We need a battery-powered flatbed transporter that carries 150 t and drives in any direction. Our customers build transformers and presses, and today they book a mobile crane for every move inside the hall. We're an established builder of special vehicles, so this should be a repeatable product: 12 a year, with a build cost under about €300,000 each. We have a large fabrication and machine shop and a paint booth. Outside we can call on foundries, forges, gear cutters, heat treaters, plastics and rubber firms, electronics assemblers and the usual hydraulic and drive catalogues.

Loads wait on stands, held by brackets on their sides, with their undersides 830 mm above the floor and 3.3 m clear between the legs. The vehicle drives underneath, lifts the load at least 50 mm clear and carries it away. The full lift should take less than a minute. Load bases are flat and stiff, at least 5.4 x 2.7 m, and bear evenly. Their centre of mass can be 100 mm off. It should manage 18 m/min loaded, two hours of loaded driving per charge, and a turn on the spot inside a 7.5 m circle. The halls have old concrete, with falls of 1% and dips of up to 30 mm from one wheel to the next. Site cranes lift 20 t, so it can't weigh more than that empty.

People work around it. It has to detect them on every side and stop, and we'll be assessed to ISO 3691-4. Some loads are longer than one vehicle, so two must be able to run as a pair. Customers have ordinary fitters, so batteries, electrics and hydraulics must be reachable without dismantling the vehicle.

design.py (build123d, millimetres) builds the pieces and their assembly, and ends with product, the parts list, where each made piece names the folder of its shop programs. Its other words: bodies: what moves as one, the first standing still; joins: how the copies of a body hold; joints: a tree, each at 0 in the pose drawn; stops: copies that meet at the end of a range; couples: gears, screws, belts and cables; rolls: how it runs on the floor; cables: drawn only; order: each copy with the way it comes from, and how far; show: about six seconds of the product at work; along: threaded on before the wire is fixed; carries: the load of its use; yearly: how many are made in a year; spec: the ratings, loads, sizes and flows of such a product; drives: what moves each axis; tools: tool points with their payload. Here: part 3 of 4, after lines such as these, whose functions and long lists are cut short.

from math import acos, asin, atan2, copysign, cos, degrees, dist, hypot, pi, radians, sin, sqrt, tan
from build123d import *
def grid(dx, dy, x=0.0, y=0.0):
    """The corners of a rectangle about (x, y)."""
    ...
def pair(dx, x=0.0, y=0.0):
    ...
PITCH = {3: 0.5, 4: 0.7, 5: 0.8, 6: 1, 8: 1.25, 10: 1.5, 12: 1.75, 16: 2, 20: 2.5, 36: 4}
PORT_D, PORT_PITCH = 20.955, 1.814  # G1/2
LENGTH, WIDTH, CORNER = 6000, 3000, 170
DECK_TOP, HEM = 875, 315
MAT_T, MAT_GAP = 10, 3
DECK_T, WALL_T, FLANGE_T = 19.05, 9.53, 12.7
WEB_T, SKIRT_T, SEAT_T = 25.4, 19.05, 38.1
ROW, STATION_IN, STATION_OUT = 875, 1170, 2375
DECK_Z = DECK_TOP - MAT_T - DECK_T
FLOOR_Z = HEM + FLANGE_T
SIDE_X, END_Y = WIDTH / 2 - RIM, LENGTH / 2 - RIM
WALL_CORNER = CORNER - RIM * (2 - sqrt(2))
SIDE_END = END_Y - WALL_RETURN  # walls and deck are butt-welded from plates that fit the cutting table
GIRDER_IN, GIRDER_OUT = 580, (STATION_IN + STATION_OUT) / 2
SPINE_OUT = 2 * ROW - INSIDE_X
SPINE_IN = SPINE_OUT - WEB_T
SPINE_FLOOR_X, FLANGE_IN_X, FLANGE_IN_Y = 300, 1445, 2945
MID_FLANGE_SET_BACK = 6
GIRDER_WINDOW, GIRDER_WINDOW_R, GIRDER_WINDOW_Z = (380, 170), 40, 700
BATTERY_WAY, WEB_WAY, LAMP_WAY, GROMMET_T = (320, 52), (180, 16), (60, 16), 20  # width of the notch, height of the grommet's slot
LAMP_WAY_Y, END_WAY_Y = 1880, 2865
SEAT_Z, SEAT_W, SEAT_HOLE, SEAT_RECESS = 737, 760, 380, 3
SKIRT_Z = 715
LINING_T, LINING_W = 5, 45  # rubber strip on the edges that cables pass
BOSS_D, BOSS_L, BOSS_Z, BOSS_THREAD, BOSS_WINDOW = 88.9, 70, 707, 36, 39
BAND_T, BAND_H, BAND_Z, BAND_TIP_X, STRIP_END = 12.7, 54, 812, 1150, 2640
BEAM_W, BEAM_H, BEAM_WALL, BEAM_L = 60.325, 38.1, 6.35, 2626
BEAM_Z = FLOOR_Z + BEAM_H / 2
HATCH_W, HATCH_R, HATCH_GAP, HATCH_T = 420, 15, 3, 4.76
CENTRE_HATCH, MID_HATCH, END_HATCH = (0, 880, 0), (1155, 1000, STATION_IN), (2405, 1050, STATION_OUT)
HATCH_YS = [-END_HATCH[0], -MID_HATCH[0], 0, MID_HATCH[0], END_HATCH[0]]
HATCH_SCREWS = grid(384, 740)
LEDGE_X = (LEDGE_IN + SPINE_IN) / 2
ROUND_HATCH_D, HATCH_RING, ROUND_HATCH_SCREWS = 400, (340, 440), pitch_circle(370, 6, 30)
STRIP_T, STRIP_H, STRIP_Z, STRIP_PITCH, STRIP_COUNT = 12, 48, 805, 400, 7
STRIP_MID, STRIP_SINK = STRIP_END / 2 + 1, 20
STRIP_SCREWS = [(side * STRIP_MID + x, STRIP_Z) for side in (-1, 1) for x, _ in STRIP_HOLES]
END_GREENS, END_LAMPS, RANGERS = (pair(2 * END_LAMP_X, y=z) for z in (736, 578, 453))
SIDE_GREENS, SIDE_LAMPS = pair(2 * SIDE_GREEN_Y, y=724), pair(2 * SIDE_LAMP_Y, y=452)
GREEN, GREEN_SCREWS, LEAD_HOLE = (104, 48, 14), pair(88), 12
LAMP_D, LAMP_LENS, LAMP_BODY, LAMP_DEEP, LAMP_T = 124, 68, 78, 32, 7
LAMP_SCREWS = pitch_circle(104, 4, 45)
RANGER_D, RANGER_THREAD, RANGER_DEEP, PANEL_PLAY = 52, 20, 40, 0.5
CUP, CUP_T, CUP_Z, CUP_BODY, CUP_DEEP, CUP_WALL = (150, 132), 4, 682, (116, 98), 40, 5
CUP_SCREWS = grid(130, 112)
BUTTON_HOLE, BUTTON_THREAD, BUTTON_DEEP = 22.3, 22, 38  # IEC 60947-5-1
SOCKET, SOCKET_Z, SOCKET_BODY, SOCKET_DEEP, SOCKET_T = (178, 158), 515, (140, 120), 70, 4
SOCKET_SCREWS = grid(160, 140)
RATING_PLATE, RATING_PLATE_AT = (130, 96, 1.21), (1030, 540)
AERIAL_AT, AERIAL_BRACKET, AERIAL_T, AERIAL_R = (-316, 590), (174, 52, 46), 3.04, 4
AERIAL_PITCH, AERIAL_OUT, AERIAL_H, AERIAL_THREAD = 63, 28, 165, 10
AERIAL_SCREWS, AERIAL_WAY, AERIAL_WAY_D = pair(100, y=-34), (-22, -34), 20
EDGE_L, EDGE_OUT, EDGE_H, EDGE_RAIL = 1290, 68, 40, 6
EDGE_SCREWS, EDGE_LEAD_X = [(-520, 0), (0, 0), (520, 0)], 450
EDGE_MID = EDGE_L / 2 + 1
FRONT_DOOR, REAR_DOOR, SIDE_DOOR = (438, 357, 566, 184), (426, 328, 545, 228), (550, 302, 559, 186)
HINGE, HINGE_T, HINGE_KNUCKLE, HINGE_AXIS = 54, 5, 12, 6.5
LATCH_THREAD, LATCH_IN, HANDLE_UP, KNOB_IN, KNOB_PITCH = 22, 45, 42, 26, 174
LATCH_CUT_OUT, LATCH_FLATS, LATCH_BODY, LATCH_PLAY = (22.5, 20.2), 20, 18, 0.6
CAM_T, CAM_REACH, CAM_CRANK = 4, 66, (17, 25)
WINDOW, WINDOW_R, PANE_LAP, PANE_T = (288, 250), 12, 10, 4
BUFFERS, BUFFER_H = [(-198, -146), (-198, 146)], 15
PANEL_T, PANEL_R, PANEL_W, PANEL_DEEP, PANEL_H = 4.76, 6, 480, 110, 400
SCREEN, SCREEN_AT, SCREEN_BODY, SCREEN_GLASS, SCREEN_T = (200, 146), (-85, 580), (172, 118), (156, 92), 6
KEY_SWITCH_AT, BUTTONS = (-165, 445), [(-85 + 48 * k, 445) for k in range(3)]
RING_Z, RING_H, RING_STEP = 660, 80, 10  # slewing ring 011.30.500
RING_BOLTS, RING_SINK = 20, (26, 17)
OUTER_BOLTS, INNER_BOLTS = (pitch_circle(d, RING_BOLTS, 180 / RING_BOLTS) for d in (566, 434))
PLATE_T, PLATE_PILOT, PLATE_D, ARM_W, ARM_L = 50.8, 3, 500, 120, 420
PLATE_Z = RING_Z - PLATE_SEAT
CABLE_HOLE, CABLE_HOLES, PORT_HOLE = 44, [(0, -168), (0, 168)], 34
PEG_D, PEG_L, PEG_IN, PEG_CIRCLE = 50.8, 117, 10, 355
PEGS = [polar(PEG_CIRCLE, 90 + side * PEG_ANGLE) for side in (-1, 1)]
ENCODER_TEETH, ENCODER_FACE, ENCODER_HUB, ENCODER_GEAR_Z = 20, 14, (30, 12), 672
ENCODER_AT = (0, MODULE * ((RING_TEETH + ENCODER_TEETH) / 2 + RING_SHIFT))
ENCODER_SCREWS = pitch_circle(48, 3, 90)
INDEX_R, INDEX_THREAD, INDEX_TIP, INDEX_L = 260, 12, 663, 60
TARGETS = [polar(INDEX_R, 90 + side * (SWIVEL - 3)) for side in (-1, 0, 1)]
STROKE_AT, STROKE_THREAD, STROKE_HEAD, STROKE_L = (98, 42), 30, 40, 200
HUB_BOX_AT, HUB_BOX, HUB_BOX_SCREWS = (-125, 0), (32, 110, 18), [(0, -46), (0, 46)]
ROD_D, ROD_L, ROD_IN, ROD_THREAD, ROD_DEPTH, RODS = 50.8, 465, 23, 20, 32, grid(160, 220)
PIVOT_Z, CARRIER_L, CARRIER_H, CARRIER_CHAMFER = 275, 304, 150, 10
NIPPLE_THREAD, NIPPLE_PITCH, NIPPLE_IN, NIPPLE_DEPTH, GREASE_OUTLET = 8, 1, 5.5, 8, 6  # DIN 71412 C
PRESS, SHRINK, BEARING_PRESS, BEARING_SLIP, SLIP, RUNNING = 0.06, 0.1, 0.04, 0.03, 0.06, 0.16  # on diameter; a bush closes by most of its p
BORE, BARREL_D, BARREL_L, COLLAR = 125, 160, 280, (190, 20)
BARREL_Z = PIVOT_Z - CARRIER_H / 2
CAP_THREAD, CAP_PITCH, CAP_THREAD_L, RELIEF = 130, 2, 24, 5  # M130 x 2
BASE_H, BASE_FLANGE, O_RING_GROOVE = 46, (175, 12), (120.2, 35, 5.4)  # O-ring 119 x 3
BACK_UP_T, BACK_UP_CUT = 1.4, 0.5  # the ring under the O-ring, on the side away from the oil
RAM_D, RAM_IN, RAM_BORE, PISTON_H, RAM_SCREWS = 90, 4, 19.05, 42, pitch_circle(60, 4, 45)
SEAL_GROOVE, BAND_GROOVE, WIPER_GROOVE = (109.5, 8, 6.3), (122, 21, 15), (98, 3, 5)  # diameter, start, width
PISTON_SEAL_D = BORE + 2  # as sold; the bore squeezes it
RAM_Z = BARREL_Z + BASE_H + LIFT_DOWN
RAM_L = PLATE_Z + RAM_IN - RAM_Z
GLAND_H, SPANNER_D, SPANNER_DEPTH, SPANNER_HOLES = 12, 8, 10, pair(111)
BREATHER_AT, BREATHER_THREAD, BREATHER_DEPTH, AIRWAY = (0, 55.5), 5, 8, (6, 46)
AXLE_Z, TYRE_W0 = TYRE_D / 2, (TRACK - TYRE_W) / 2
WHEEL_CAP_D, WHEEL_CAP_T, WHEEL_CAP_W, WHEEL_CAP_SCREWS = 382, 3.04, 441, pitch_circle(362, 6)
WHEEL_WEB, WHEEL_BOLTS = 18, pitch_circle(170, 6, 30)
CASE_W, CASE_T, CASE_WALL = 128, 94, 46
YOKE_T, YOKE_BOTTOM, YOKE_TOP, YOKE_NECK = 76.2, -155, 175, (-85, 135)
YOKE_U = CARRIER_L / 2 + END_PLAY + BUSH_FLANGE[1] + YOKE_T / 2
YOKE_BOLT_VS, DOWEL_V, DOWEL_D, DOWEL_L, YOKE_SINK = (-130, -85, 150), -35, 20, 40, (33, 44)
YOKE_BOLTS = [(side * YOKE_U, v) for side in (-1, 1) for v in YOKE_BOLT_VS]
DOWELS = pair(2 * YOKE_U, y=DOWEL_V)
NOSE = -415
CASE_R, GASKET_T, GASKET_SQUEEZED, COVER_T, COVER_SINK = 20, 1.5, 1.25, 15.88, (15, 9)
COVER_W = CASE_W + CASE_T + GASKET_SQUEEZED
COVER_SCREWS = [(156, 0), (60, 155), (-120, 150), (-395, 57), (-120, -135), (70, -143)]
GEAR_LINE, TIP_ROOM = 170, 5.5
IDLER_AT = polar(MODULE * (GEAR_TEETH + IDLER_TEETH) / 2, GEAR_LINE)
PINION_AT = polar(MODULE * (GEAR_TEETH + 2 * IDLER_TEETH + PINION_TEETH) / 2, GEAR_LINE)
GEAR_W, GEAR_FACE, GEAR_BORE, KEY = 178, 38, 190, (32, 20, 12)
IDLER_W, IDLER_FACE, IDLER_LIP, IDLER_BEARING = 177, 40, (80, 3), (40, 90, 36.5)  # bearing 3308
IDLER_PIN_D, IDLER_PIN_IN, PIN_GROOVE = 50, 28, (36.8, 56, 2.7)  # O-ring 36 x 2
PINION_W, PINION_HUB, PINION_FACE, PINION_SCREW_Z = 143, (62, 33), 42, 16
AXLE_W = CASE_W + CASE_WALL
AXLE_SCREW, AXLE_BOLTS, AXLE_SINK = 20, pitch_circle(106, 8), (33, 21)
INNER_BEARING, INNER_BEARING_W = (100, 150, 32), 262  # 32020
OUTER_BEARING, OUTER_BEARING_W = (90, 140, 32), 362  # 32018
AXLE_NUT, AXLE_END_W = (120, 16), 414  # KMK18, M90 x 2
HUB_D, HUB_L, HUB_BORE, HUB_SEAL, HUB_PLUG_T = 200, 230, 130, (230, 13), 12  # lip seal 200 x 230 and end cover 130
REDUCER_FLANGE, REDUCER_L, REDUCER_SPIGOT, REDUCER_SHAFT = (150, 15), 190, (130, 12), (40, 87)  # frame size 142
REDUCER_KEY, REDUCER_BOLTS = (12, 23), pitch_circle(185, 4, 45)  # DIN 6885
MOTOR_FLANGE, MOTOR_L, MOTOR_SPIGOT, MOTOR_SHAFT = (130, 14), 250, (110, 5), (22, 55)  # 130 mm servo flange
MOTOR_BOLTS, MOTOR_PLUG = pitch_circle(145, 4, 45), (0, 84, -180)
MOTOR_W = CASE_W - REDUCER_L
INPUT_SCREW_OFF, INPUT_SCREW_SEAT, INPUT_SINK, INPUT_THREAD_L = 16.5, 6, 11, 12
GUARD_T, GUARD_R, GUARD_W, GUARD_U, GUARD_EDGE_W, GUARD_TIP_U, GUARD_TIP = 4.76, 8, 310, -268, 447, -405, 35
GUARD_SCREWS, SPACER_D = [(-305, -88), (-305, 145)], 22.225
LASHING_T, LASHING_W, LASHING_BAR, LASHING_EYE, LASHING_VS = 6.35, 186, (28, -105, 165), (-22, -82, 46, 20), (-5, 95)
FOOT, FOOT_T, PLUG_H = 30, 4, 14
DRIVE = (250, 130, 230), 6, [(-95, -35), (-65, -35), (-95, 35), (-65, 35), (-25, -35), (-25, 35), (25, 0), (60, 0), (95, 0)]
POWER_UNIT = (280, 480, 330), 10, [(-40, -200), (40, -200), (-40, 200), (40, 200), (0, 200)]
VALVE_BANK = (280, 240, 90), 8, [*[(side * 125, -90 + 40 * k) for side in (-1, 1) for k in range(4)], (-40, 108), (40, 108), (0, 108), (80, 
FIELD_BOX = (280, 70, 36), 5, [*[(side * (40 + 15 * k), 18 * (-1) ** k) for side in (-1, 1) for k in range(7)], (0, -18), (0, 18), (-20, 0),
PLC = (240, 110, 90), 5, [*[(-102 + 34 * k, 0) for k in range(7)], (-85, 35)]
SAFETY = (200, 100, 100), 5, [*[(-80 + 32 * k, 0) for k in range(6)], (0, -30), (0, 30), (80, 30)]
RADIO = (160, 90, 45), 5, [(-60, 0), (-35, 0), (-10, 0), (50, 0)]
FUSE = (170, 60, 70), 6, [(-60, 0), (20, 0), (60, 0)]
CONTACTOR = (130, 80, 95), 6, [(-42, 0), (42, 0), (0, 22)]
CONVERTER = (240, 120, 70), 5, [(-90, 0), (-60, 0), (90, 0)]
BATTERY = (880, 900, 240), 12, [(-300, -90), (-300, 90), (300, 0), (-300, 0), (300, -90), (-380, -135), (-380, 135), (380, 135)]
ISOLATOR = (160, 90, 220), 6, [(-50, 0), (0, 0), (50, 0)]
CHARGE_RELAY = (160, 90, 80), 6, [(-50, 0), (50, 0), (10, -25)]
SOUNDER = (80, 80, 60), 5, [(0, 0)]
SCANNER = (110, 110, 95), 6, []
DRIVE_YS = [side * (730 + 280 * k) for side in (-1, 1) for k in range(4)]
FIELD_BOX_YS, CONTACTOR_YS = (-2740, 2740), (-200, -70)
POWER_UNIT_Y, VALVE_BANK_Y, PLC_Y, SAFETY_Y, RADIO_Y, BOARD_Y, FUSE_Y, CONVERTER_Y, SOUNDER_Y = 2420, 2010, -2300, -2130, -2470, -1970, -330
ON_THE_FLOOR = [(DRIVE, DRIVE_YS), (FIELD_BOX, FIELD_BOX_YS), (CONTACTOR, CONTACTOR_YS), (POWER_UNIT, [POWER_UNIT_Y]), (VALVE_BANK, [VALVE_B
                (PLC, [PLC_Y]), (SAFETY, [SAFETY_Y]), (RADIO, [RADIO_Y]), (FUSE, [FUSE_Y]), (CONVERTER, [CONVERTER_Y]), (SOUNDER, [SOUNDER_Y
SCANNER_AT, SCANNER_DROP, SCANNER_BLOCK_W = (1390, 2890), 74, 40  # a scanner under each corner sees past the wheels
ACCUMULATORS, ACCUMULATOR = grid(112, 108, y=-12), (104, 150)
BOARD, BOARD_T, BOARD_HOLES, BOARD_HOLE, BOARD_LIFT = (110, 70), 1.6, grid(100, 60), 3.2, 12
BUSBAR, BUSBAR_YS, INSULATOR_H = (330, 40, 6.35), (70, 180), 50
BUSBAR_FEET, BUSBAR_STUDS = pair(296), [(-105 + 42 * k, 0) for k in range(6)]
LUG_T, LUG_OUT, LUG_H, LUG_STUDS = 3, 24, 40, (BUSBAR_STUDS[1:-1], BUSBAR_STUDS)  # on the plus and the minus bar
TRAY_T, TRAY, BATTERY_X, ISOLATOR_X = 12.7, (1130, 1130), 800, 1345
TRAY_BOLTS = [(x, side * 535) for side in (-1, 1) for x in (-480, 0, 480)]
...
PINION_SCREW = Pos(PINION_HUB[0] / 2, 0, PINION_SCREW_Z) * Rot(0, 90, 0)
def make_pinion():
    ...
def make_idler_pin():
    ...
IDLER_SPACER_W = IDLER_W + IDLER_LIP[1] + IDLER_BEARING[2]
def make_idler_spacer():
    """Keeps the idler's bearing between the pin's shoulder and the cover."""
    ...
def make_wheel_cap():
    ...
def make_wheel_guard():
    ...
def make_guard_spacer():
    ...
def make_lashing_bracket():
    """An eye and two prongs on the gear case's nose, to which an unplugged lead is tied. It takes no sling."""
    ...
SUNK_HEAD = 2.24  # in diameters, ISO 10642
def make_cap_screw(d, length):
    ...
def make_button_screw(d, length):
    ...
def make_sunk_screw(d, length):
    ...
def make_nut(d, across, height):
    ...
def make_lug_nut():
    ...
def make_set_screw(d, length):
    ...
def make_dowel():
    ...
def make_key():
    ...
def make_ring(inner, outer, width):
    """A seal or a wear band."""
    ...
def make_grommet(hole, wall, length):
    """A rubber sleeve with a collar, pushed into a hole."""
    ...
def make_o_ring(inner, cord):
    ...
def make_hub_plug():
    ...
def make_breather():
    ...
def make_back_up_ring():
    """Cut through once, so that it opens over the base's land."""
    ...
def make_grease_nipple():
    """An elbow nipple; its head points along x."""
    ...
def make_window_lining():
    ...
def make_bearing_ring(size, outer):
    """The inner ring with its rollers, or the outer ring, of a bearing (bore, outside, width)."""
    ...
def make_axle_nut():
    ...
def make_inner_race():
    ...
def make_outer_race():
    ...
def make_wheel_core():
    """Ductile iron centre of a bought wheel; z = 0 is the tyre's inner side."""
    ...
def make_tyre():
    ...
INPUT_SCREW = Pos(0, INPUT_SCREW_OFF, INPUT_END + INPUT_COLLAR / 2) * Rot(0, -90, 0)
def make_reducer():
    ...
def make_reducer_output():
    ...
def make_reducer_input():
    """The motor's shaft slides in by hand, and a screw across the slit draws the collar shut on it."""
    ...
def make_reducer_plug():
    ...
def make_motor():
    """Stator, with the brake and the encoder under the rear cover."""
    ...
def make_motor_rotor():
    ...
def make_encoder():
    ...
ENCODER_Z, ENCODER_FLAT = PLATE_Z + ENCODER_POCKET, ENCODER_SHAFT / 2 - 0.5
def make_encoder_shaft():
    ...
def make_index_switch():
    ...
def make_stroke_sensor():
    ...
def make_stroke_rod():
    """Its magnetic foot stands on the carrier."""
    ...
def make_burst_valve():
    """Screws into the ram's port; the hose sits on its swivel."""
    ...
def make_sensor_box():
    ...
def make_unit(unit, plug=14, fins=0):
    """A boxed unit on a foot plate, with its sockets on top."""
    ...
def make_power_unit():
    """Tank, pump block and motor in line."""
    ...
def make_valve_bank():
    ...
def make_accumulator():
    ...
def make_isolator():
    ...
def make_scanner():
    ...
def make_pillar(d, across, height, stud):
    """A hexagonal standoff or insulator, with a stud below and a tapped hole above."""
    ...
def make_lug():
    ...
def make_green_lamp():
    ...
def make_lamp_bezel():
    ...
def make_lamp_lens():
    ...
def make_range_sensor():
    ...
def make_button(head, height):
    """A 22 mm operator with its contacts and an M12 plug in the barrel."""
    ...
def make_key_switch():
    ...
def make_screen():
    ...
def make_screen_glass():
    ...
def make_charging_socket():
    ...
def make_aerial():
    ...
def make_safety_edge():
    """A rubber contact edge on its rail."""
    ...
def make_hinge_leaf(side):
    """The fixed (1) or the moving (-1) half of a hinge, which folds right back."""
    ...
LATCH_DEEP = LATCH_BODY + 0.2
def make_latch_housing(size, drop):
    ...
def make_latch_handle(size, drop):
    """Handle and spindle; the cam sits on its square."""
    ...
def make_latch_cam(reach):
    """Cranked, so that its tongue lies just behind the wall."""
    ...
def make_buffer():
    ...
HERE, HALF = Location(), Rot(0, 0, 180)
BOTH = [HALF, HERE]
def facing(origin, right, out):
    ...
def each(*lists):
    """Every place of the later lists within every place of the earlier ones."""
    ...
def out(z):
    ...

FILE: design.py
def on_floor(ys):
    return [Pos(0, y, FLOOR_Z) for y in ys]


def foot_screws(*units):
    return [place for unit, places in units for place in each(places, spots(feet(unit), FOOT_T))]


REAR, RIGHT = facing((0, -END_Y, 0), (1, 0, 0), (0, -1, 0)), facing((SIDE_X, 0, 0), (0, 1, 0), (1, 0, 0))
FRONT, LEFT = HALF * REAR, HALF * RIGHT
ENDS, SIDES, TURNED_OVER = [REAR, FRONT], [LEFT, RIGHT], Rot(0, 180, 0)
CUPS = each(ENDS, CORNER_FACES, Pos(0, CUP_Z))
GREENS = each(ENDS, spots(END_GREENS)) + each(SIDES, spots(SIDE_GREENS))
LAMPS = each(ENDS, spots(END_LAMPS)) + each(SIDES, spots(SIDE_LAMPS))
EDGES = each(ENDS, spots(pair(2 * EDGE_MID, y=BEAM_Z), BEAM_W))
DOORS = {"Rear door": (REAR, REAR_DOOR), "Front door": (FRONT, FRONT_DOOR), "Side door": (LEFT, SIDE_DOOR)}
HINGES = [face * place for face, door in DOORS.values() for place in spots(hinge_points(door))]
KNOBS = each(REAR, spots(latch_points(REAR_DOOR)))
HANDLES = each(FRONT, spots(latch_points(FRONT_DOOR))) + each(LEFT, spots(latch_points(SIDE_DOOR)))
PANEL, BRACKET = REAR * out(-PANEL_DEEP), REAR * Pos(*AERIAL_AT) * Rot(0, 0, 90)
HATCHES = [Pos(0, y, DECK_Z) for y in HATCH_YS]
SERVO_DRIVES = each(BOTH, on_floor([y for y in DRIVE_YS if y > 0]))
SCANNER_MOUNTS = [Pos(side * SCANNER_AT[0], end * SCANNER_AT[1], HEM - SCANNER_DROP) * Rot(0, 0, 90 * (1 - end) - 45 * side * end) for end in (-1, 1) for side in (-1, 1)]
SCANNERS = each(SCANNER_MOUNTS, FLIP)
TRAYS = each(BOTH, Pos(CROSS_X, 0, HEM - TRAY_T))
BATTERIES, TRAY_UNITS = each(BOTH, Pos(BATTERY_X, 0, HEM)), each(BOTH, Pos(ISOLATOR_X, 0, HEM) * Rot(0, 0, 90))
BUSBARS = each(on_floor(BUSBAR_YS), out(INSULATOR_H))
LUGS = [bar * place for bar, studs in zip(BUSBARS, LUG_STUDS) for place in spots(studs, BUSBAR[2])]
LAMP_BOARD = Pos(0, BOARD_Y, FLOOR_Z + BOARD_LIFT)

STATIONS = [(x, y) for y in (-STATION_OUT, -STATION_IN, STATION_IN, STATION_OUT) for x in (-ROW, ROW)]
MODULES = spots(STATIONS)
ROUND_HATCHES = spots(STATIONS + pair(2 * ROW), DECK_Z)
DRIVES = each(MODULES, [HERE, HALF], facing((0, 0, AXLE_Z), (0, 1, 0), (1, 0, 0)))
YOKES = each(MODULES, [HERE, HALF], facing((0, -YOKE_U - YOKE_T / 2, AXLE_Z), (-1, 0, 0), (0, 1, 0)))
PLATE_TOP, IN_MESH = PLATE_Z + PLATE_T, Rot(0, 0, GEAR_LINE)
ENCODER_GEAR = Pos(*ENCODER_AT, ENCODER_GEAR_Z) * Rot(0, 0, 180 / ENCODER_TEETH)
CASE_NOSES = each(DRIVES, facing((NOSE, 0, LASHING_W), (0, 0, 1), (-1, 0, 0)))


def webs(y0):
    return [facing((x, y0, FLOOR_Z), (0, 1, 0), (1, 0, 0)) for x in (-SPINE_OUT, SPINE_IN)]


def notches(*ys):
    return [facing((side * (SPINE_IN + WEB_T / 2) - GROMMET_T / 2, y, DECK_Z), (0, 1, 0), (1, 0, 0)) for y in ys for side in (-1, 1)]


def across(y, z, t):
    return facing((0, y + t / 2, z), (1, 0, 0), (0, -1, 0))


LAYOUT = {
    "Centre deck": [out(DECK_Z)],
    "Mid deck": each(BOTH, Pos(0, MID_HATCH[0], DECK_Z)),
    "End deck": each(BOTH, Pos(0, END_HATCH[0], DECK_Z)),
    "Inner girder": each(BOTH, across(GIRDER_IN, FLOOR_Z, WEB_T)),
    "Outer girder": each(BOTH, across(GIRDER_OUT, FLOOR_Z, WEB_T)),
    "Lifting boss": each(SIDES, spots(pair(2 * GIRDER_OUT, y=BOSS_Z), -WALL_T)),
    "Centre web": webs(WEB_T / 2 - GIRDER_IN),
    "Mid web": each(BOTH, webs(GIRDER_IN + WEB_T / 2)),
    "End web": each(BOTH, webs(GIRDER_OUT + WEB_T / 2)),
    "Seat skirt": each(MODULES, [across(side * (SEAT_W + SKIRT_T) / 2, (DECK_Z + SKIRT_Z) / 2, SKIRT_T) for side in (-1, 1)]),
    "Seat": each(MODULES, out(SEAT_Z)),
    "Stop peg": each(MODULES, spots(PEGS, SEAT_Z + PEG_IN - PEG_L)),
    "Hatch ledge": each(HATCHES, BOTH, Pos(LEDGE_X, 0, -FLANGE_T)),
    "Hatch ring": each(ROUND_HATCHES, out(-WALL_T)),
    "Rear wall": [REAR],
    "Front wall": [FRONT],
    "Side wall": [LEFT * out(-WALL_T), LEFT * TURNED_OVER, RIGHT * out(-WALL_T)],
    "Vented wall": [RIGHT * TURNED_OVER],
    "Door wall": [LEFT * out(-WALL_T)],
    "Socket wall": [RIGHT * out(-WALL_T)],
    "Door stop": [face * Pos(-door[0] / 4, door[2] + door[1] / 2 + 5, -WALL_T - HATCH_T) for face, door in DOORS.values()],
    "Control panel": [PANEL],
    "Corner band": each(ENDS, Pos(0, BAND_Z), BOTH, Pos(SIDE_X - WALL_CORNER, 0)),
    "Rear floor": [out(HEM)],
    "Front floor": [out(HEM)],
    "End flange": each(BOTH, Pos(0, END_Y, HEM)),
    "Side flange": each(BOTH, [Pos((WIDTH / 2 + FLANGE_IN_X) / 2, side * (SIDE_END + GIRDER_OUT) / 2, HEM) for side in (-1, 1)]),
    "Mid flange": each(BOTH, Pos((WIDTH / 2 - MID_FLANGE_SET_BACK + FLANGE_IN_X) / 2, 0, HEM)),
    "Cross flange": spots(grid(2 * CROSS_X, 2 * GIRDER_OUT), HEM),
    "Tray rail": each(BOTH, Pos(CROSS_X, 0, HEM), BOTH, Pos(0, RAIL_Y)),
    "Bumper beam": each(ENDS, Pos(0, BEAM_Z, BEAM_W / 2)),
    "Beam cap": each(ENDS, Pos(0, BEAM_Z, BEAM_W / 2), [Rot(0, side * 90, 0) for side in (-1, 1)], out(BEAM_L / 2 - BEAM_WALL)),
    "Scanner block": SCANNER_MOUNTS,

    "Centre mat": [out(DECK_TOP - MAT_T)],
    "Mid mat": each(BOTH, Pos(0, MID_HATCH[0], DECK_TOP - MAT_T)),
    "End mat": each(BOTH, Pos(0, END_HATCH[0], DECK_TOP - MAT_T)),
    "Centre hatch": HATCHES[2:3],
    "Mid hatch": HATCHES[1::2],
    "End hatch": HATCHES[::4],
    "Hatch screw": each(HATCHES, spots(HATCH_SCREWS, HATCH_T)),
    "Round hatch": ROUND_HATCHES,
    "Round hatch screw": each(ROUND_HATCHES, spots(ROUND_HATCH_SCREWS, HATCH_T)),
    "Side strip": each(SIDES, spots(pair(2 * STRIP_MID, y=STRIP_Z))),
    "Strip screw": each(SIDES, spots(STRIP_SCREWS, STRIP_T - (STRIP_SINK - SUNK_HEAD * 8) / 2)),
    "Safety edge": EDGES,
    "Edge screw": each(EDGES, spots(EDGE_SCREWS, EDGE_RAIL)),
    "Green lamp": GREENS,
    "Green lamp screw": each(GREENS, spots(GREEN_SCREWS, FOOT_T)),
    "Lamp bezel": LAMPS,
    "Lamp lens": LAMPS,
    "Lamp screw": each(LAMPS, spots(LAMP_SCREWS, LAMP_T)),
    "Range sensor": each(ENDS, spots(RANGERS)),
    "Sensor nut": each(ENDS, spots(RANGERS, -WALL_T, FLIP)),
    "Stop cup": CUPS,
    "Cup screw": each(CUPS, spots(CUP_SCREWS, CUP_T)),
    "Stop button": each(CUPS, out(CUP_WALL - CUP_DEEP)),
    "Stop nut": each(CUPS, out(-CUP_DEEP) * FLIP),
    "Charging socket": [RIGHT * Pos(0, SOCKET_Z)],
    "Socket screw": each(RIGHT, Pos(0, SOCKET_Z), spots(SOCKET_SCREWS, SOCKET_T)),
    "Rating plate": [REAR * Pos(*RATING_PLATE_AT)],
    "Aerial bracket": [BRACKET],
    "Bracket screw": each(REAR, spots(shifted(AERIAL_SCREWS, AERIAL_AT), AERIAL_T)),
    "Aerial": each(BRACKET, AERIAL_SEATS),
    "Aerial nut": each(BRACKET, AERIAL_SEATS, out(-AERIAL_T) * FLIP),
    "Screen": [PANEL * Pos(*SCREEN_AT)],
    "Screen glass": [PANEL * Pos(*SCREEN_AT, SCREEN_T - 2)],
    "Screen screw": each(PANEL, spots(PANEL_THREADS, SCREEN_T)),
    "Key switch": [PANEL * Pos(*KEY_SWITCH_AT)],
    "Push button": each(PANEL, spots(BUTTONS)),
    "Panel nut": each(PANEL, spots([KEY_SWITCH_AT, *BUTTONS], -PANEL_T, FLIP)),
    **{name: [face * Pos(0, door[2], -WALL_T)] for name, (face, door) in DOORS.items()},
    "Pane": [REAR * Pos(0, REAR_DOOR[2], -WALL_T - PANE_T)],
    "Buffer": each(REAR, Pos(0, REAR_DOOR[2]), spots(BUFFERS)),
    "Fixed leaf": HINGES,
    "Moving leaf": HINGES,
    "Wall hinge screw": [face * place for face, door in DOORS.values() for place in spots(hinge_screws(door, False), HINGE_T)],
    "Door hinge screw": [face * place for face, door in DOORS.values() for place in spots(hinge_screws(door, True), HINGE_T)],
    "Knob housing": KNOBS,
    "Knob": KNOBS,
    "Knob cam": each(KNOBS, out(-LATCH_DEEP - CAM_T)),
    "Handle housing": HANDLES,
    "Handle": HANDLES,
    "Handle cam": each(HANDLES, out(-LATCH_DEEP - CAM_T)),
    "Latch nut": each(KNOBS + HANDLES, out(-WALL_T) * FLIP),
    "Cam screw": each(KNOBS + HANDLES, out(-LATCH_DEEP - CAM_T) * FLIP),

    "Battery grommet": notches(0),
    "Web grommet": each(BOTH, notches(STATION_IN, STATION_OUT, END_WAY_Y)),
    "Lamp grommet": each(BOTH, notches(LAMP_WAY_Y)),
    "Edge grommet": each(ENDS, spots(pair(2 * EDGE_LEAD_X, y=BEAM_Z), -WALL_T, FLIP)),
    "Aerial grommet": each(REAR, spots(shifted([AERIAL_WAY], AERIAL_AT), -WALL_T, FLIP)),
    "Lead grommet": each(GREENS, out(-WALL_T) * FLIP),
    "Window lining": each(BOTH, [across(y, GIRDER_WINDOW_Z, 0) for y in (GIRDER_IN, GIRDER_OUT)]),
    "Seat lining": each(MODULES, out(SEAT_Z + (SEAT_T + SEAT_RECESS - LINING_W) / 2)),
    "Battery tray": TRAYS,
    "Tray bolt": each(TRAYS, spots(TRAY_BOLTS, 0, FLIP)),
    "Battery": BATTERIES,
    "Battery bolt": foot_screws((BATTERY, BATTERIES)),
    "Isolator": TRAY_UNITS[:1],
    "Charge relay": TRAY_UNITS[1:],
    "Tray screw": foot_screws((ISOLATOR, TRAY_UNITS)),
    "Main fuse": on_floor([FUSE_Y]),
    "Contactor": on_floor(CONTACTOR_YS),
    "Converter": on_floor([CONVERTER_Y]),
    "Insulator": each(on_floor(BUSBAR_YS), spots(BUSBAR_FEET)),
    "Busbar": BUSBARS,
    "Busbar screw": each(BUSBARS, spots(BUSBAR_FEET, BUSBAR[2])),
    "Cable lug": LUGS,
    "Lug screw": each(LUGS, out(LUG_T)),
    "Lug nut": each(LUGS, out(-BUSBAR[2]) * FLIP),
    "Servo drive": SERVO_DRIVES,
    "Power screw": foot_screws((DRIVE, SERVO_DRIVES), (FUSE, on_floor([FUSE_Y])), (CONTACTOR, on_floor(CONTACTOR_YS))),
    "Controller": on_floor([PLC_Y]),
    "Safety controller": on_floor([SAFETY_Y]),
    "Radio": on_floor([RADIO_Y]),
    "Sounder": on_floor([SOUNDER_Y]),
    "Field box": on_floor(FIELD_BOX_YS),
    "Control screw": foot_screws(*[(unit, on_floor(ys)) for unit, ys in ON_THE_FLOOR if unit[1] == 5]),
    "Standoff": each(on_floor([BOARD_Y]), spots(BOARD_HOLES)),
    "Lamp board": [LAMP_BOARD],
    "Board screw": each(LAMP_BOARD, spots(BOARD_HOLES, BOARD_T)),
    "Scanner": SCANNERS,
    "Scanner screw": foot_screws((SCANNER, SCANNERS)),
    "Power unit": on_floor([POWER_UNIT_Y]),
    "Power unit bolt": foot_screws((POWER_UNIT, on_floor([POWER_UNIT_Y]))),
    "Valve bank": on_floor([VALVE_BANK_Y]),
    "Valve bank bolt": foot_screws((VALVE_BANK, on_floor([VALVE_BANK_Y]))),
    "Accumulator": each(on_floor([VALVE_BANK_Y]), spots(ACCUMULATORS, VALVE_BANK[0][2])),

    "Outer race": each(MODULES, out(RING_Z)),
    "Outer race bolt": each(MODULES, spots(OUTER_BOLTS, RING_Z + RING_STEP + RING_SINK[1], FLIP)),
    "Index target": each(MODULES, spots(TARGETS, RING_Z + RING_STEP, FLIP)),
    "Inner race": each(MODULES, out(RING_Z)),
    "Inner race bolt": each(MODULES, spots(INNER_BOLTS, PLATE_Z, FLIP)),
    "Top plate": each(MODULES, out(PLATE_Z)),
    "Guide rod": each(MODULES, spots(RODS, PLATE_Z + ROD_IN)),
    "Rod screw": each(MODULES, spots(RODS, PLATE_TOP)),
    "Ram": each(MODULES, out(RAM_Z)),
    "Ram screw": each(MODULES, spots(RAM_SCREWS, PLATE_TOP)),
    "Piston seal": each(MODULES, out(RAM_Z + SEAL_GROOVE[1])),
    "Wear band": each(MODULES, out(RAM_Z + BAND_GROOVE[1])),
    "Burst valve": each(MODULES, out(RAM_Z + RAM_L)),
    "Encoder": each(MODULES, Pos(*ENCODER_AT, ENCODER_Z)),
    "Encoder screw": each(MODULES, spots(shifted(ENCODER_SCREWS, ENCODER_AT), RING_Z)),
    "Encoder shaft": each(MODULES, ENCODER_GEAR * out(ENCODER_Z - ENCODER_GEAR_Z)),
    "Encoder gear": each(MODULES, ENCODER_GEAR),
    "Encoder set screw": each(MODULES, ENCODER_GEAR * ENCODER_GEAR_SCREW * out(ENCODER_FLAT + 10 - ENCODER_HUB[0] / 2)),
    "Index switch": each(MODULES, Pos(0, INDEX_R, INDEX_TIP)),
    "Stroke sensor": each(MODULES, Pos(*STROKE_AT, PLATE_TOP)),
    "Stroke rod": each(MODULES, Pos(*STROKE_AT, PIVOT_Z + CARRIER_H / 2)),
    "Plate grommet": each(MODULES, spots(CABLE_HOLES, PLATE_TOP)),
    "Sensor box": each(MODULES, Pos(*HUB_BOX_AT, PLATE_TOP)),
    "Sensor box screw": each(MODULES, spots(shifted(HUB_BOX_SCREWS, HUB_BOX_AT), PLATE_TOP + HUB_BOX[2])),
    "Barrel": each(MODULES, out(BARREL_Z)),
    "Barrel base": each(MODULES, out(BARREL_Z)),
    "Back-up ring": each(MODULES, out(BARREL_Z + O_RING_GROOVE[1])),
    "Base O-ring": each(MODULES, out(BARREL_Z + O_RING_GROOVE[1] + (O_RING_GROOVE[2] + BACK_UP_T) / 2)),
    "Gland": each(MODULES, out(BARREL_Z + BARREL_L)),
    "Wiper": each(MODULES, out(BARREL_Z + BARREL_L + WIPER_GROOVE[1])),
    "Breather": each(MODULES, Pos(*BREATHER_AT, BARREL_Z + BARREL_L + GLAND_H)),
    "Carrier": each(MODULES, out(PIVOT_Z)),

    "Guide sleeve": each(MODULES, spots(RODS, PIVOT_Z + CARRIER_H / 2)),
    "Trunnion": each(MODULES, out(PIVOT_Z), TRUNNION_FACES),
    "Grease nipple": each(MODULES, BOTH, facing((0, CARRIER_L / 2 + TRUNNION_OUT, PIVOT_Z), (0, 0, -1), (0, 1, 0))),
    "Yoke": YOKES,
    "Pivot bush": each(YOKES, Pos(0, PIVOT_V, YOKE_T)),

    "Gear case": each(DRIVES, out(CASE_W)),
    "Dowel": each(DRIVES, spots(DOWELS, CASE_W - DOWEL_L / 2)),
    "Yoke bolt": each(DRIVES, spots(YOKE_BOLTS, CASE_W + CASE_T - YOKE_SINK[1])),
    "Stub axle": each(DRIVES, out(AXLE_W)),
    "Axle screw": each(DRIVES, spots(AXLE_BOLTS, CASE_W + AXLE_SINK[1], FLIP)),
    "Idler pin": each(DRIVES, Pos(*IDLER_AT, AXLE_W)),
    "Idler cone": each(DRIVES, Pos(*IDLER_AT, IDLER_W + IDLER_LIP[1])),
    "Idler cup": each(DRIVES, Pos(*IDLER_AT, IDLER_W + IDLER_LIP[1])),
    "Idler": each(DRIVES, Pos(*IDLER_AT, IDLER_W) * IN_MESH),
    "Idler spacer": each(DRIVES, Pos(*IDLER_AT, IDLER_SPACER_W)),
    "Pin O-ring": each(DRIVES, Pos(*IDLER_AT, AXLE_W + PIN_GROOVE[1] + PIN_GROOVE[2] / 2)),
    "Reducer": each(DRIVES, Pos(*PINION_AT, CASE_W)),
    "Reducer output": each(DRIVES, Pos(*PINION_AT, CASE_W) * IN_MESH),
    "Reducer input": each(DRIVES, Pos(*PINION_AT, CASE_W)),
    "Reducer screw": each(DRIVES, spots(shifted(REDUCER_BOLTS, PINION_AT), CASE_W - REDUCER_FLANGE[1], FLIP)),
    "Pinion": each(DRIVES, Pos(*PINION_AT, PINION_W) * IN_MESH),
    "Pinion set screw": each(DRIVES, Pos(*PINION_AT, PINION_W) * IN_MESH * PINION_SCREW),
    "Motor": each(DRIVES, Pos(*PINION_AT, MOTOR_W)),
    "Motor rotor": each(DRIVES, Pos(*PINION_AT, MOTOR_W)),
    "Motor screw": each(DRIVES, spots(shifted(MOTOR_BOLTS, PINION_AT), MOTOR_W - MOTOR_FLANGE[1], FLIP)),
    "Clamp screw": each(DRIVES, Pos(*PINION_AT, CASE_W) * INPUT_SCREW * out(INPUT_SCREW_SEAT)),
    "Reducer plug": each(DRIVES, Pos(*PINION_AT, CASE_W) * INPUT_SCREW * out(MOTOR_FLANGE[0] / 2)),
    "Hub": each(DRIVES, out(GEAR_W) * IN_MESH),
    "Key": each(DRIVES, out(GEAR_W) * IN_MESH * KEY_SEAT),
    "Wheel gear": each(DRIVES, out(GEAR_W) * IN_MESH),
    "Inner cone": each(DRIVES, out(INNER_BEARING_W)),
    "Inner cup": each(DRIVES, out(INNER_BEARING_W)),
    "Outer cone": each(DRIVES, out(OUTER_BEARING_W)),
    "Outer cup": each(DRIVES, out(OUTER_BEARING_W)),
    "Axle nut": each(DRIVES, out(AXLE_W + NUT_SEAT)),
    "Case gasket": each(DRIVES, out(CASE_W + CASE_T)),
    "Case cover": each(DRIVES, out(COVER_W)),
    "Hub seal": each(DRIVES, out(COVER_W + COVER_T - HUB_SEAL[1])),
    "Cover screw": each(DRIVES, spots(COVER_SCREWS, COVER_W + COVER_T - COVER_SINK[1])),
    "Wheel core": each(DRIVES, out(TYRE_W0) * IN_MESH),
    "Tyre": each(DRIVES, out(TYRE_W0)),
    "Wheel bolt": each(DRIVES, IN_MESH, spots(WHEEL_BOLTS, GEAR_W + HUB_L + WHEEL_WEB)),
    "Hub plug": each(DRIVES, out(GEAR_W + HUB_L + WHEEL_WEB)),
    "Wheel cap": each(DRIVES, out(WHEEL_CAP_W) * IN_MESH),
    "Wheel cap screw": each(DRIVES, IN_MESH, spots(WHEEL_CAP_SCREWS, WHEEL_CAP_W + WHEEL_CAP_T)),
    "Guard spacer": each(DRIVES, spots(GUARD_SCREWS, COVER_W + COVER_T)),
    "Wheel guard": each(DRIVES, out(GUARD_W)),
    "Guard screw": each(DRIVES, spots(GUARD_SCREWS, GUARD_W)),
    "Lashing bracket": CASE_NOSES,
    "Lashing screw": each(CASE_NOSES, spots([(0, v) for v in LASHING_VS], LASHING_T)),
}

# Screws are of class 10.9, set screws 45H; all go in with medium threadlocker, as do the barrel's base and gland.
CAP, BUTTON, SUNK, SET = "ISO4762", "ISO7380", "ISO10642", "ISO4026"
SCREWS = {
    "Hatch screw": (BUTTON, 8, 16), "Round hatch screw": (BUTTON, 6, 12), "Strip screw": (SUNK, 8, 20), "Edge screw": (CAP, 6, 12), "Green lamp screw": (BUTTON, 5, 12), "Lamp screw": (BUTTON, 5, 16),
    "Cup screw": (BUTTON, 5, 12), "Socket screw": (BUTTON, 6, 12), "Bracket screw": (BUTTON, 6, 12), "Screen screw": (BUTTON, 4, 10), "Wall hinge screw": (SUNK, 6, 12),
    "Door hinge screw": (SUNK, 6, 12), "Cam screw": (BUTTON, 5, 10), "Tray bolt": (CAP, 12, 25), "Battery bolt": (CAP, 12, 16), "Tray screw": (CAP, 6, 12),
    "Busbar screw": (CAP, 8, 20), "Lug screw": (CAP, 8, 20), "Power screw": (CAP, 6, 16), "Control screw": (CAP, 5, 12), "Board screw": (CAP, 3, 6),
    "Scanner screw": (CAP, 6, 16), "Power unit bolt": (CAP, 10, 16), "Valve bank bolt": (CAP, 8, 16), "Outer race bolt": (CAP, 16, 80), "Index target": (CAP, 5, 10),
    "Inner race bolt": (CAP, 16, 75), "Rod screw": (CAP, ROD_THREAD, 55), "Ram screw": (CAP, 12, 70), "Encoder screw": (BUTTON, 4, 16), "Encoder set screw": (SET, 5, 10),
    "Sensor box screw": (CAP, 4, 25), "Yoke bolt": (CAP, 20, 80), "Axle screw": (CAP, AXLE_SCREW, 55), "Reducer screw": (CAP, 10, 35), "Pinion set screw": (SET, 8, 8),
    "Motor screw": (CAP, 8, 30), "Cover screw": (CAP, 8, 25), "Wheel bolt": (CAP, 12, 40), "Wheel cap screw": (BUTTON, 6, 16), "Guard screw": (CAP, 8, 110),
    "Lashing screw": (CAP, 6, 16), "Clamp screw": (CAP, 6, 16),
}


def copies(name, piece):
    return [place * piece for place in LAYOUT[name]]


def screws(name):
    kind, d, length = SCREWS[name]
    return copies(name, {CAP: make_cap_screw, BUTTON: make_button_screw, SUNK: make_sunk_screw, SET: make_set_screw}[kind](d, length))


if __name__ == "__main__":
    assembly = Compound(children=[
        *copies("Centre deck", make_centre_deck()),  # Centre deck
        *copies("Mid deck", make_mid_deck()),  # Mid deck
        *copies("End deck", make_end_deck()),  # End deck
        *copies("Inner girder", make_inner_girder()),  # Inner girder
        *copies("Outer girder", make_outer_girder()),  # Outer girder
        *copies("Lifting boss", make_lifting_boss()),  # Lifting boss
        *copies("Centre web", make_centre_web()),  # Centre web
        *copies("Mid web", make_mid_web()),  # Mid web
        *copies("End web", make_end_web()),  # End web
        *copies("Seat skirt", make_seat_skirt()),  # Seat skirt
        *copies("Seat", make_seat()),  # Seat
        *copies("Stop peg", make_stop_peg()),  # Stop peg
        *copies("Hatch ledge", make_hatch_ledge()),  # Hatch ledge
        *copies("Hatch ring", make_hatch_ring()),  # Hatch ring
        *copies("Rear wall", make_rear_wall()),  # Rear wall
        *copies("Front wall", make_front_wall()),  # Front wall
        *copies("Side wall", make_side_wall()),  # Side wall
        *copies("Vented wall", make_vented_wall()),  # Vented wall
        *copies("Door wall", make_door_wall()),  # Door wall
        *copies("Socket wall", make_socket_wall()),  # Socket wall
        *copies("Door stop", make_door_stop()),  # Door stop
        *copies("Control panel", make_control_panel()),  # Control panel
        *copies("Corner band", make_corner_band()),  # Corner band
        *copies("Rear floor", make_rear_floor()),  # Rear floor
        *copies("Front floor", make_front_floor()),  # Front floor
        *copies("End flange", make_end_flange()),  # End flange
        *copies("Side flange", make_side_flange()),  # Side flange
        *copies("Mid flange", make_mid_flange()),  # Mid flange
        *copies("Cross flange", make_cross_flange()),  # Cross flange
        *copies("Tray rail", make_tray_rail()),  # Tray rail
        *copies("Bumper beam", make_bumper_beam()),  # Bumper beam
        *copies("Beam cap", make_beam_cap()),  # Beam cap
        *copies("Scanner block", make_scanner_block()),  # Scanner block
        *copies("Centre mat", make_centre_mat()),  # Centre mat
        *copies("Mid mat", make_mid_mat()),  # Mid mat
        *copies("End mat", make_end_mat()),  # End mat
        *copies("Centre hatch", make_centre_hatch()),  # Centre hatch
        *copies("Mid hatch", make_mid_hatch()),  # Mid hatch
        *copies("End hatch", make_end_hatch()),  # End hatch
        *screws("Hatch screw"),  # Hatch screw
        *copies("Round hatch", make_round_hatch()),  # Round hatch
        *screws("Round hatch screw"),  # Round hatch screw
        *copies("Side strip", make_side_strip()),  # Side strip
        *screws("Strip screw"),  # Strip screw
        *copies("Safety edge", make_safety_edge()),  # Safety edge
        *screws("Edge screw"),  # Edge screw
        *copies("Green lamp", make_green_lamp()),  # Green lamp
        *screws("Green lamp screw"),  # Green lamp screw
        *copies("Lamp bezel", make_lamp_bezel()),  # Lamp bezel
        *copies("Lamp lens", make_lamp_lens()),  # Lamp lens
        *screws("Lamp screw"),  # Lamp screw
        *copies("Range sensor", make_range_sensor()),  # Range sensor
        *copies("Sensor nut", make_nut(RANGER_THREAD, 30, 10)),  # Sensor nut
        *copies("Stop cup", make_stop_cup()),  # Stop cup
        *screws("Cup screw"),  # Cup screw
        *copies("Stop button", make_button(40, 30)),  # Stop button
        *copies("Stop nut", make_nut(BUTTON_THREAD, 27, 6)),  # Stop nut
        *copies("Charging socket", make_charging_socket()),  # Charging socket
        *screws("Socket screw"),  # Socket screw
        *copies("Rating plate", make_rating_plate()),  # Rating plate
        *copies("Aerial bracket", make_aerial_bracket()),  # Aerial bracket
        *screws("Bracket screw"),  # Bracket screw
        *copies("Aerial", make_aerial()),  # Aerial
        *copies("Aerial nut", make_nut(AERIAL_THREAD, 16, 5)),  # Aerial nut
        *copies("Screen", make_screen()),  # Screen
        *copies("Screen glass", make_screen_glass()),  # Screen glass
        *screws("Screen screw"),  # Screen screw
        *copies("Key switch", make_key_switch()),  # Key switch
        *copies("Push button", make_button(24, 14)),  # Push button
        *copies("Panel nut", make_nut(BUTTON_THREAD, 27, 6)),  # Panel nut
        *copies("Rear door", make_rear_door()),  # Rear door
        *copies("Front door", make_front_door()),  # Front door
        *copies("Side door", make_side_door()),  # Side door
        *copies("Pane", make_pane()),  # Pane
        *copies("Buffer", make_buffer()),  # Buffer
        *copies("Fixed leaf", make_hinge_leaf(1)),  # Fixed leaf
        *copies("Moving leaf", make_hinge_leaf(-1)),  # Moving leaf
        *screws("Wall hinge screw"),  # Wall hinge screw
        *screws("Door hinge screw"),  # Door hinge screw
        *copies("Knob housing", make_latch_housing((44, 54), 0)),  # Knob housing
        *copies("Knob", make_latch_handle((38, 18), 0)),  # Knob
        *copies("Knob cam", make_latch_cam(KNOB_IN + 22)),  # Knob cam
        *copies("Handle housing", make_latch_housing((32, 128), HANDLE_UP)),  # Handle housing
        *copies("Handle", make_latch_handle((108, 18), HANDLE_UP)),  # Handle
        *copies("Handle cam", make_latch_cam(CAM_REACH)),  # Handle cam
        *copies("Latch nut", make_nut(LATCH_THREAD, 27, 5)),  # Latch nut
        *screws("Cam screw"),  # Cam screw
        *copies("Battery grommet", make_battery_grommet()),  # Battery grommet
        *copies("Web grommet", make_web_grommet()),  # Web grommet
        *copies("Lamp grommet", make_lamp_grommet()),  # Lamp grommet
        *copies("Edge grommet", make_grommet(LEAD_HOLE, 3, WALL_T + BEAM_W)),  # Edge grommet
        *copies("Aerial grommet", make_grommet(AERIAL_WAY_D, 1.5, WALL_T + AERIAL_T)),  # Aerial grommet
        *copies("Lead grommet", make_grommet(LEAD_HOLE, 3, WALL_T - 1)),  # Lead grommet
        *copies("Window lining", make_window_lining()),  # Window lining
        *copies("Seat lining", make_ring(SEAT_HOLE - 2 * LINING_T, SEAT_HOLE, LINING_W)),  # Seat lining
        *copies("Battery tray", make_battery_tray()),  # Battery tray
        *screws("Tray bolt"),  # Tray bolt
        *copies("Battery", make_unit(BATTERY, 30)),  # Battery
        *screws("Battery bolt"),  # Battery bolt
        *copies("Isolator", make_isolator()),  # Isolator
        *copies("Charge relay", make_unit(CHARGE_RELAY, 22)),  # Charge relay
        *screws("Tray screw"),  # Tray screw
        *copies("Main fuse", make_unit(FUSE, 22)),  # Main fuse
        *copies("Contactor", make_unit(CONTACTOR, 22)),  # Contactor
        *copies("Converter", make_unit(CONVERTER)),  # Converter
        *copies("Insulator", make_pillar(8, 32, INSULATOR_H, 12)),  # Insulator
        *copies("Busbar", make_busbar()),  # Busbar
        *screws("Busbar screw"),  # Busbar screw
        *copies("Cable lug", make_lug()),  # Cable lug
        *screws("Lug screw"),  # Lug screw
        *copies("Lug nut", make_lug_nut()),  # Lug nut
        *copies("Servo drive", make_unit(DRIVE, 20, fins=12)),  # Servo drive
        *screws("Power screw"),  # Power screw
        *copies("Controller", make_unit(PLC)),  # Controller
        *copies("Safety controller", make_unit(SAFETY)),  # Safety controller
        *copies("Radio", make_unit(RADIO, 10)),  # Radio
        *copies("Sounder", make_unit(SOUNDER, 12)),  # Sounder
        *copies("Field box", make_unit(FIELD_BOX, 12)),  # Field box
        *screws("Control screw"),  # Control screw
        *copies("Standoff", make_pillar(3, 5.5, BOARD_LIFT, 6)),  # Standoff
        *copies("Lamp board", make_lamp_board()),  # Lamp board
        *screws("Board screw"),  # Board screw
        *copies("Scanner", make_scanner()),  # Scanner
        *screws("Scanner screw"),  # Scanner screw
        *copies("Power unit", make_power_unit()),  # Power unit
        *screws("Power unit bolt"),  # Power unit bolt
        *copies("Valve bank", make_valve_bank()),  # Valve bank
        *screws("Valve bank bolt"),  # Valve bank bolt
        *copies("Accumulator", make_accumulator()),  # Accumulator
        *copies("Outer race", make_outer_race()),  # Outer race
        *screws("Outer race bolt"),  # Outer race bolt
        *screws("Index target"),  # Index target
        *copies("Inner race", make_inner_race()),  # Inner race
        *screws("Inner race bolt"),  # Inner race bolt
        *copies("Top plate", make_top_plate()),  # Top plate
        *copies("Guide rod", make_guide_rod()),  # Guide rod
        *screws("Rod screw"),  # Rod screw
        *copies("Ram", make_ram()),  # Ram
        *screws("Ram screw"),  # Ram screw
        *copies("Piston seal", make_ring(SEAL_GROOVE[0], PISTON_SEAL_D, SEAL_GROOVE[2])),  # Piston seal
        *copies("Wear band", make_ring(BAND_GROOVE[0], BORE - SLIP, BAND_GROOVE[2])),  # Wear band
        *copies("Burst valve", make_burst_valve()),  # Burst valve
        *copies("Encoder", make_encoder()),  # Encoder
        *screws("Encoder screw"),  # Encoder screw
        *copies("Encoder shaft", make_encoder_shaft()),  # Encoder shaft
        *copies("Encoder gear", make_encoder_gear()),  # Encoder gear
        *screws("Encoder set screw"),  # Encoder set screw
        *copies("Index switch", make_index_switch()),  # Index switch
        *copies("Stroke sensor", make_stroke_sensor()),  # Stroke sensor
        *copies("Stroke rod", make_stroke_rod()),  # Stroke rod
        *copies("Plate grommet", make_grommet(CABLE_HOLE, 4, PLATE_T)),  # Plate grommet
        *copies("Sensor box", make_sensor_box()),  # Sensor box
        *screws("Sensor box screw"),  # Sensor box screw
        *copies("Barrel", make_barrel()),  # Barrel
        *copies("Barrel base", make_barrel_base()),  # Barrel base
        *copies("Back-up ring", make_back_up_ring()),  # Back-up ring
        *copies("Base O-ring", make_o_ring(119, 3)),  # Base O-ring
        *copies("Gland", make_gland()),  # Gland
        *copies("Wiper", make_ring(RAM_D, WIPER_GROOVE[0], WIPER_GROOVE[2])),  # Wiper
        *copies("Breather", make_breather()),  # Breather
        *copies("Carrier", make_carrier()),  # Carrier
        *copies("Guide sleeve", make_guide_sleeve()),  # Guide sleeve
        *copies("Trunnion", make_trunnion()),  # Trunnion
        *copies("Grease nipple", make_grease_nipple()),  # Grease nipple
        *copies("Yoke", make_yoke()),  # Yoke
        *copies("Pivot bush", make_pivot_bush()),  # Pivot bush
        *copies("Gear case", make_gear_case()),  # Gear case
        *copies("Dowel", make_dowel()),  # Dowel
        *screws("Yoke bolt"),  # Yoke bolt
        *copies("Stub axle", make_stub_axle()),  # Stub axle
        *screws("Axle screw"),  # Axle screw
        *copies("Idler pin", make_idler_pin()),  # Idler pin
        *copies("Idler cone", make_bearing_ring(IDLER_BEARING, False)),  # Idler cone
        *copies("Idler cup", make_bearing_ring(IDLER_BEARING, True)),  # Idler cup
        *copies("Idler", make_idler()),  # Idler
        *copies("Idler spacer", make_idler_spacer()),  # Idler spacer
        *copies("Pin O-ring", make_o_ring(36, 2)),  # Pin O-ring
        *copies("Reducer", make_reducer()),  # Reducer
        *copies("Reducer output", make_reducer_output()),  # Reducer output
        *copies("Reducer input", make_reducer_input()),  # Reducer input
        *screws("Reducer screw"),  # Reducer screw
        *copies("Pinion", make_pinion()),  # Pinion
        *screws("Pinion set screw"),  # Pinion set screw
        *copies("Motor", make_motor()),  # Motor
        *copies("Motor rotor", make_motor_rotor()),  # Motor rotor
        *screws("Motor screw"),  # Motor screw
        *screws("Clamp screw"),  # Clamp screw
        *copies("Reducer plug", make_reducer_plug()),  # Reducer plug
        *copies("Hub", make_hub()),  # Hub
        *copies("Key", make_key()),  # Key
        *copies("Wheel gear", make_wheel_gear()),  # Wheel gear
        *copies("Inner cone", make_bearing_ring(INNER_BEARING, False)),  # Inner cone
        *copies("Inner cup", make_bearing_ring(INNER_BEARING, True)),  # Inner cup
        *copies("Outer cone", make_bearing_ring(OUTER_BEARING, False)),  # Outer cone
        *copies("Outer cup", make_bearing_ring(OUTER_BEARING, True)),  # Outer cup
        *copies("Axle nut", make_axle_nut()),  # Axle nut
        *copies("Case gasket", make_case_gasket()),  # Case gasket
        *copies("Case cover", make_case_cover()),  # Case cover
        *copies("Hub seal", make_ring(HUB_D, *HUB_SEAL)),  # Hub seal
        *screws("Cover screw"),  # Cover screw
        *copies("Wheel core", make_wheel_core()),  # Wheel core
        *copies("Tyre", make_tyre()),  # Tyre
        *screws("Wheel bolt"),  # Wheel bolt
        *copies("Hub plug", make_hub_plug()),  # Hub plug
        *copies("Wheel cap", make_wheel_cap()),  # Wheel cap
        *screws("Wheel cap screw"),  # Wheel cap screw
        *copies("Guard spacer", make_guard_spacer()),  # Guard spacer
        *copies("Wheel guard", make_wheel_guard()),  # Wheel guard
        *screws("Guard screw"),  # Guard screw
        *copies("Lashing bracket", make_lashing_bracket()),  # Lashing bracket
        *screws("Lashing screw"),  # Lashing screw
    ])


# ======== The product

def every(*names):
    return [f"{name}-{k + 1}" for name in names for k in range(len(LAYOUT[name]))]


def share(index, units, *names):
    """The copies that belong to one of so many equal units."""
    return [f"{name}-{index * (n := len(LAYOUT[name]) // units) + k + 1}" for name in names for k in range(len(LAYOUT[name]) // units)]


def place_of(copy):
    name, _, number = copy.rpartition("-")
    return LAYOUT[name][int(number) - 1]


def point(place, x=0.0, y=0.0, z=0.0):
    return [round(v, 3) for v in (place * Pos(x, y, z)).position]


def way(place, x=0.0, y=0.0, z=1.0):
    return [round(v, 6) for v in (place * Pos(x, y, z)).position - place.position]


def made(name, material, finish, **more):
    return {name: {"folder": name.lower().replace(" ", "_"), "material": material, "finish": finish, **more}}


def bought(name, what, finish, grams, material="steel", **more):
    return {name: {"bought": what, "finish": finish, "material": material, "grams": grams, **more}}


def threads(male, d, z0, z1, points=((0, 0),), pitch=None):
    return [{"male": male, "d": d, "pitch": pitch or PITCH[d], "from": [x, y, z0], "to": [x, y, z1]} for x, y in points]


S235, S355, C45, CRMO, CASE_STEEL, BRONZE = "mild steel S235", "structural steel S355", "steel C45", "alloy steel 42CrMo4", "case-hardening steel 16MnCr5", "phosphor bronze"
YELLOW, BLACK, PALE, MAT = "#e8920c paint", "#1c1d1f paint", "#d4d4cf paint", "#55575a rubber"
WELDED = ["Centre deck", "Mid deck", "End deck", "Inner girder", "Outer girder", "Lifting boss", "Centre web", "Mid web", "End web", "Seat skirt", "Seat", "Stop peg", "Hatch ledge", "Hatch ring", "Side wall",
          "Vented wall", "Door wall", "Socket wall", "Door stop", "Rear floor", "Front floor", "End flange", "Side flange", "Mid flange", "Cross flange", "Tray rail", "Bumper beam", "Beam cap", "Scanner block"]
RING, WHEEL = "four-point slewing ring bearing 011.30.500, module 5, 123 teeth, sealed, holes counterbored and tapped to order", "polyurethane drive wheel 460 x 200, 95 Shore A, iron core, 12 t"
MOTOR, REDUCER = "servo motor 96 V 2 kW 3000 rpm 6.4 N m, 130 flange, with 24 V 8 N m brake and absolute encoder", "planetary reducer 70:1, size 142, 550 N m, tapered output bearings for 20 kN"
ENCODER, STROKE = "multi-turn absolute encoder 58 mm, CANopen, 24 V", "linear position sensor 150 mm, 24 V, M30 body, with magnet foot"
WORK_LAMP, TOUCH_SCREEN = "round LED work lamp 24 V 9 W", "touch screen 7 inch 24 V 8 W"
DOOR_HINGE, KNOB_LATCH, HANDLE_LATCH = "cabinet hinge 54 x 54, 180 degrees", "quarter-turn latch with knob", "quarter-turn latch with swing handle"
BUTTON_BARREL, LATCH_BARREL = threads(True, BUTTON_THREAD, 0, -14, pitch=1), threads(True, LATCH_THREAD, 0, -LATCH_BODY, pitch=1.5)

PIECES = {
    **{k: v for name in WELDED for k, v in made(name, S355, YELLOW).items()},
    **{k: v for name in ("Rear wall", "Front wall", "Corner band", "Centre hatch", "Mid hatch", "End hatch", "Round hatch", *DOORS) for k, v in made(name, S235, YELLOW).items()},
    **{k: v for name in ("Centre mat", "Mid mat", "End mat") for k, v in made(name, "rubber NR", MAT).items()},
    **{k: v for name in ("Battery tray", "Top plate", "Carrier", "Yoke", "Gear case", "Case cover") for k, v in made(name, S355, BLACK).items()},
    **made("Control panel", S235, "#8d8a80 paint"),
    **made("Side strip", "rubber NR", "#262728 rubber"),
    **made("Stop cup", "PA12", "black plastic"),
    **made("Rating plate", "stainless steel 304", "#8c8a84 stainless steel"),
    **made("Aerial bracket", S235, BLACK),
    **made("Pane", "PC", "clear"),
    **made("Busbar", "copper", "copper"),
    **made("Lamp board", "FR4", "green plastic"),
    **made("Guide rod", "hardened shaft steel", "chrome"),
    **made("Guide sleeve", BRONZE, "bronze"),
    **made("Pivot bush", BRONZE, "bronze"),
    **made("Trunnion", CRMO, "steel"),
    **made("Ram", C45, "chrome", threads=threads(False, PORT_D, RAM_L, RAM_L - PORT_L, pitch=PORT_PITCH)),
    **made("Barrel", S355, BLACK, threads=threads(False, CAP_THREAD, 0, CAP_THREAD_L, pitch=CAP_PITCH) + threads(False, CAP_THREAD, BARREL_L, BARREL_L - CAP_THREAD_L, pitch=CAP_PITCH)),
    **made("Barrel base", C45, "blackened steel", threads=threads(True, CAP_THREAD, RELIEF, CAP_THREAD_L - 3, pitch=CAP_PITCH)),
    **made("Gland", "ductile iron", "blackened steel", threads=threads(True, CAP_THREAD, -RELIEF, 3 - CAP_THREAD_L, pitch=CAP_PITCH)),
    **made("Encoder gear", "acetal (POM)", "white plastic"),
    **made("Stub axle", CRMO, "steel", threads=threads(True, OUTER_BEARING[0], NUT_SEAT - 1, AXLE_L, pitch=2)),
    **made("Hub", C45, "blackened steel"),
    **made("Idler pin", CRMO, "steel"),
    **{k: v for name in ("Wheel gear", "Idler", "Pinion") for k, v in made(name, CASE_STEEL, "steel").items()},
    **made("Case gasket", "rubber NBR", "black rubber"),
    **made("Wheel cap", S235, BLACK),
    **made("Wheel guard", S355, PALE),
    **made("Guard spacer", "free-cutting steel 11SMnPb30", "blackened steel"),
    **made("Idler spacer", "free-cutting steel 11SMnPb30", "steel"),
    **made("Lashing bracket", S355, PALE),
    **{k: v for name in ("Battery grommet", "Web grommet", "Lamp grommet") for k, v in made(name, "rubber EPDM", "black rubber").items()},

    **{name: {"bought": f"{kind} M{d}x{length}"} for name, (kind, d, length) in SCREWS.items()},
    "Dowel": {"bought": f"ISO2338 {DOWEL_D}x{DOWEL_L}"},
    "Base O-ring": {"bought": "ORING 119x3"},
    "Pin O-ring": {"bought": "ORING 36x2"},
    "Lug nut": {"bought": "ISO7040 M8"},
    "Sensor nut": {"bought": f"ISO4035 M{RANGER_THREAD}x1.5"},
    "Aerial nut": {"bought": f"ISO4035 M{AERIAL_THREAD}x1"},
    **bought("Key", "parallel key DIN 6885 A 20 x 12 x 32", "steel", 52),
    **bought("Piston seal", "piston seal 125 x 109.5 x 6.3, 400 bar", "blue rubber", 22, "rubber NBR"),
    **bought("Wear band", "fabric-phenolic guide ring 15 x 1.5 for a bore of 125, split", "brown plastic", 11, "phenolic", flexible=True),
    **bought("Back-up ring", "PTFE back-up ring 120.2 x 125 x 1.4, split", "white plastic", 3, "PTFE", flexible=True),
    **bought("Wiper", "rod wiper 90 x 98 x 5", "black rubber", 8, "rubber NBR"),
    **bought("Plate grommet", "cable grommet 44 x 36", "black rubber", 25, "rubber EPDM"),
    **bought("Edge grommet", "cable grommet sleeve 12 x 6", "black rubber", 8, "rubber EPDM"),
    **bought("Aerial grommet", "cable grommet 20 x 17", "black rubber", 3, "rubber EPDM"),
    **bought("Lead grommet", "cable grommet 12 x 6", "black rubber", 1, "rubber EPDM"),
    **bought("Window lining", "self-adhesive rubber strip 45 x 5, 1015 long", "black rubber", 260, "rubber EPDM"),
    **bought("Seat lining", "self-adhesive rubber strip 45 x 5, 1180 long", "black rubber", 300, "rubber EPDM"),
    **bought("Breather", "sintered breather M5", "bronze", 2, "brass", threads=threads(True, BREATHER_THREAD, 0, -BREATHER_THREAD)),
    **bought("Grease nipple", "grease nipple DIN 71412 C M8 x 1, 90 degrees", "zinc steel", 9, threads=threads(True, NIPPLE_THREAD, 0, -NIPPLE_IN, pitch=NIPPLE_PITCH)),
    **bought("Hub plug", "rubber-covered end cover 130 x 12", "black rubber", 120, "rubber NBR"),
    **bought("Hub seal", "radial shaft seal 200 x 230 x 13", "black rubber", 190, "rubber NBR"),
    **bought("Axle nut", "self-locking bearing nut KMK18, M90 x 2", "steel", 560, threads=threads(False, OUTER_BEARING[0], 0, AXLE_NUT[1], pitch=2)),
    **bought("Inner cone", "tapered roller bearing 32020", "steel", 1150),
    **bought("Inner cup", "tapered roller bearing 32020", "steel", 750),
    **bought("Outer cone", "tapered roller bearing 32018", "steel", 1050),
    **bought("Outer cup", "tapered roller bearing 32018", "steel", 680),
    **bought("Idler cone", "double-row ball bearing 3308 C3", "steel", 475),
    **bought("Idler cup", "double-row ball bearing 3308 C3", "steel", 475),
    **bought("Outer race", RING, "blackened steel", 46000, threads=threads(False, 5, RING_STEP, RING_STEP + 12, TARGETS)),
    **bought("Inner race", RING, "blackened steel", 39000, threads=threads(False, 16, 0, 34, INNER_BOLTS)),
    **bought("Wheel core", WHEEL, BLACK, 72000, "ductile iron", threads=threads(False, 6, WHEEL_CAP_W - TYRE_W0, WHEEL_CAP_W - TYRE_W0 - 16, WHEEL_CAP_SCREWS)),
    **bought("Tyre", WHEEL, "#9c9566 plastic", 11500, "polyurethane"),
    **bought("Motor", MOTOR, BLACK, 9500, "aluminium"),
    **bought("Motor rotor", MOTOR, "steel", 3500),
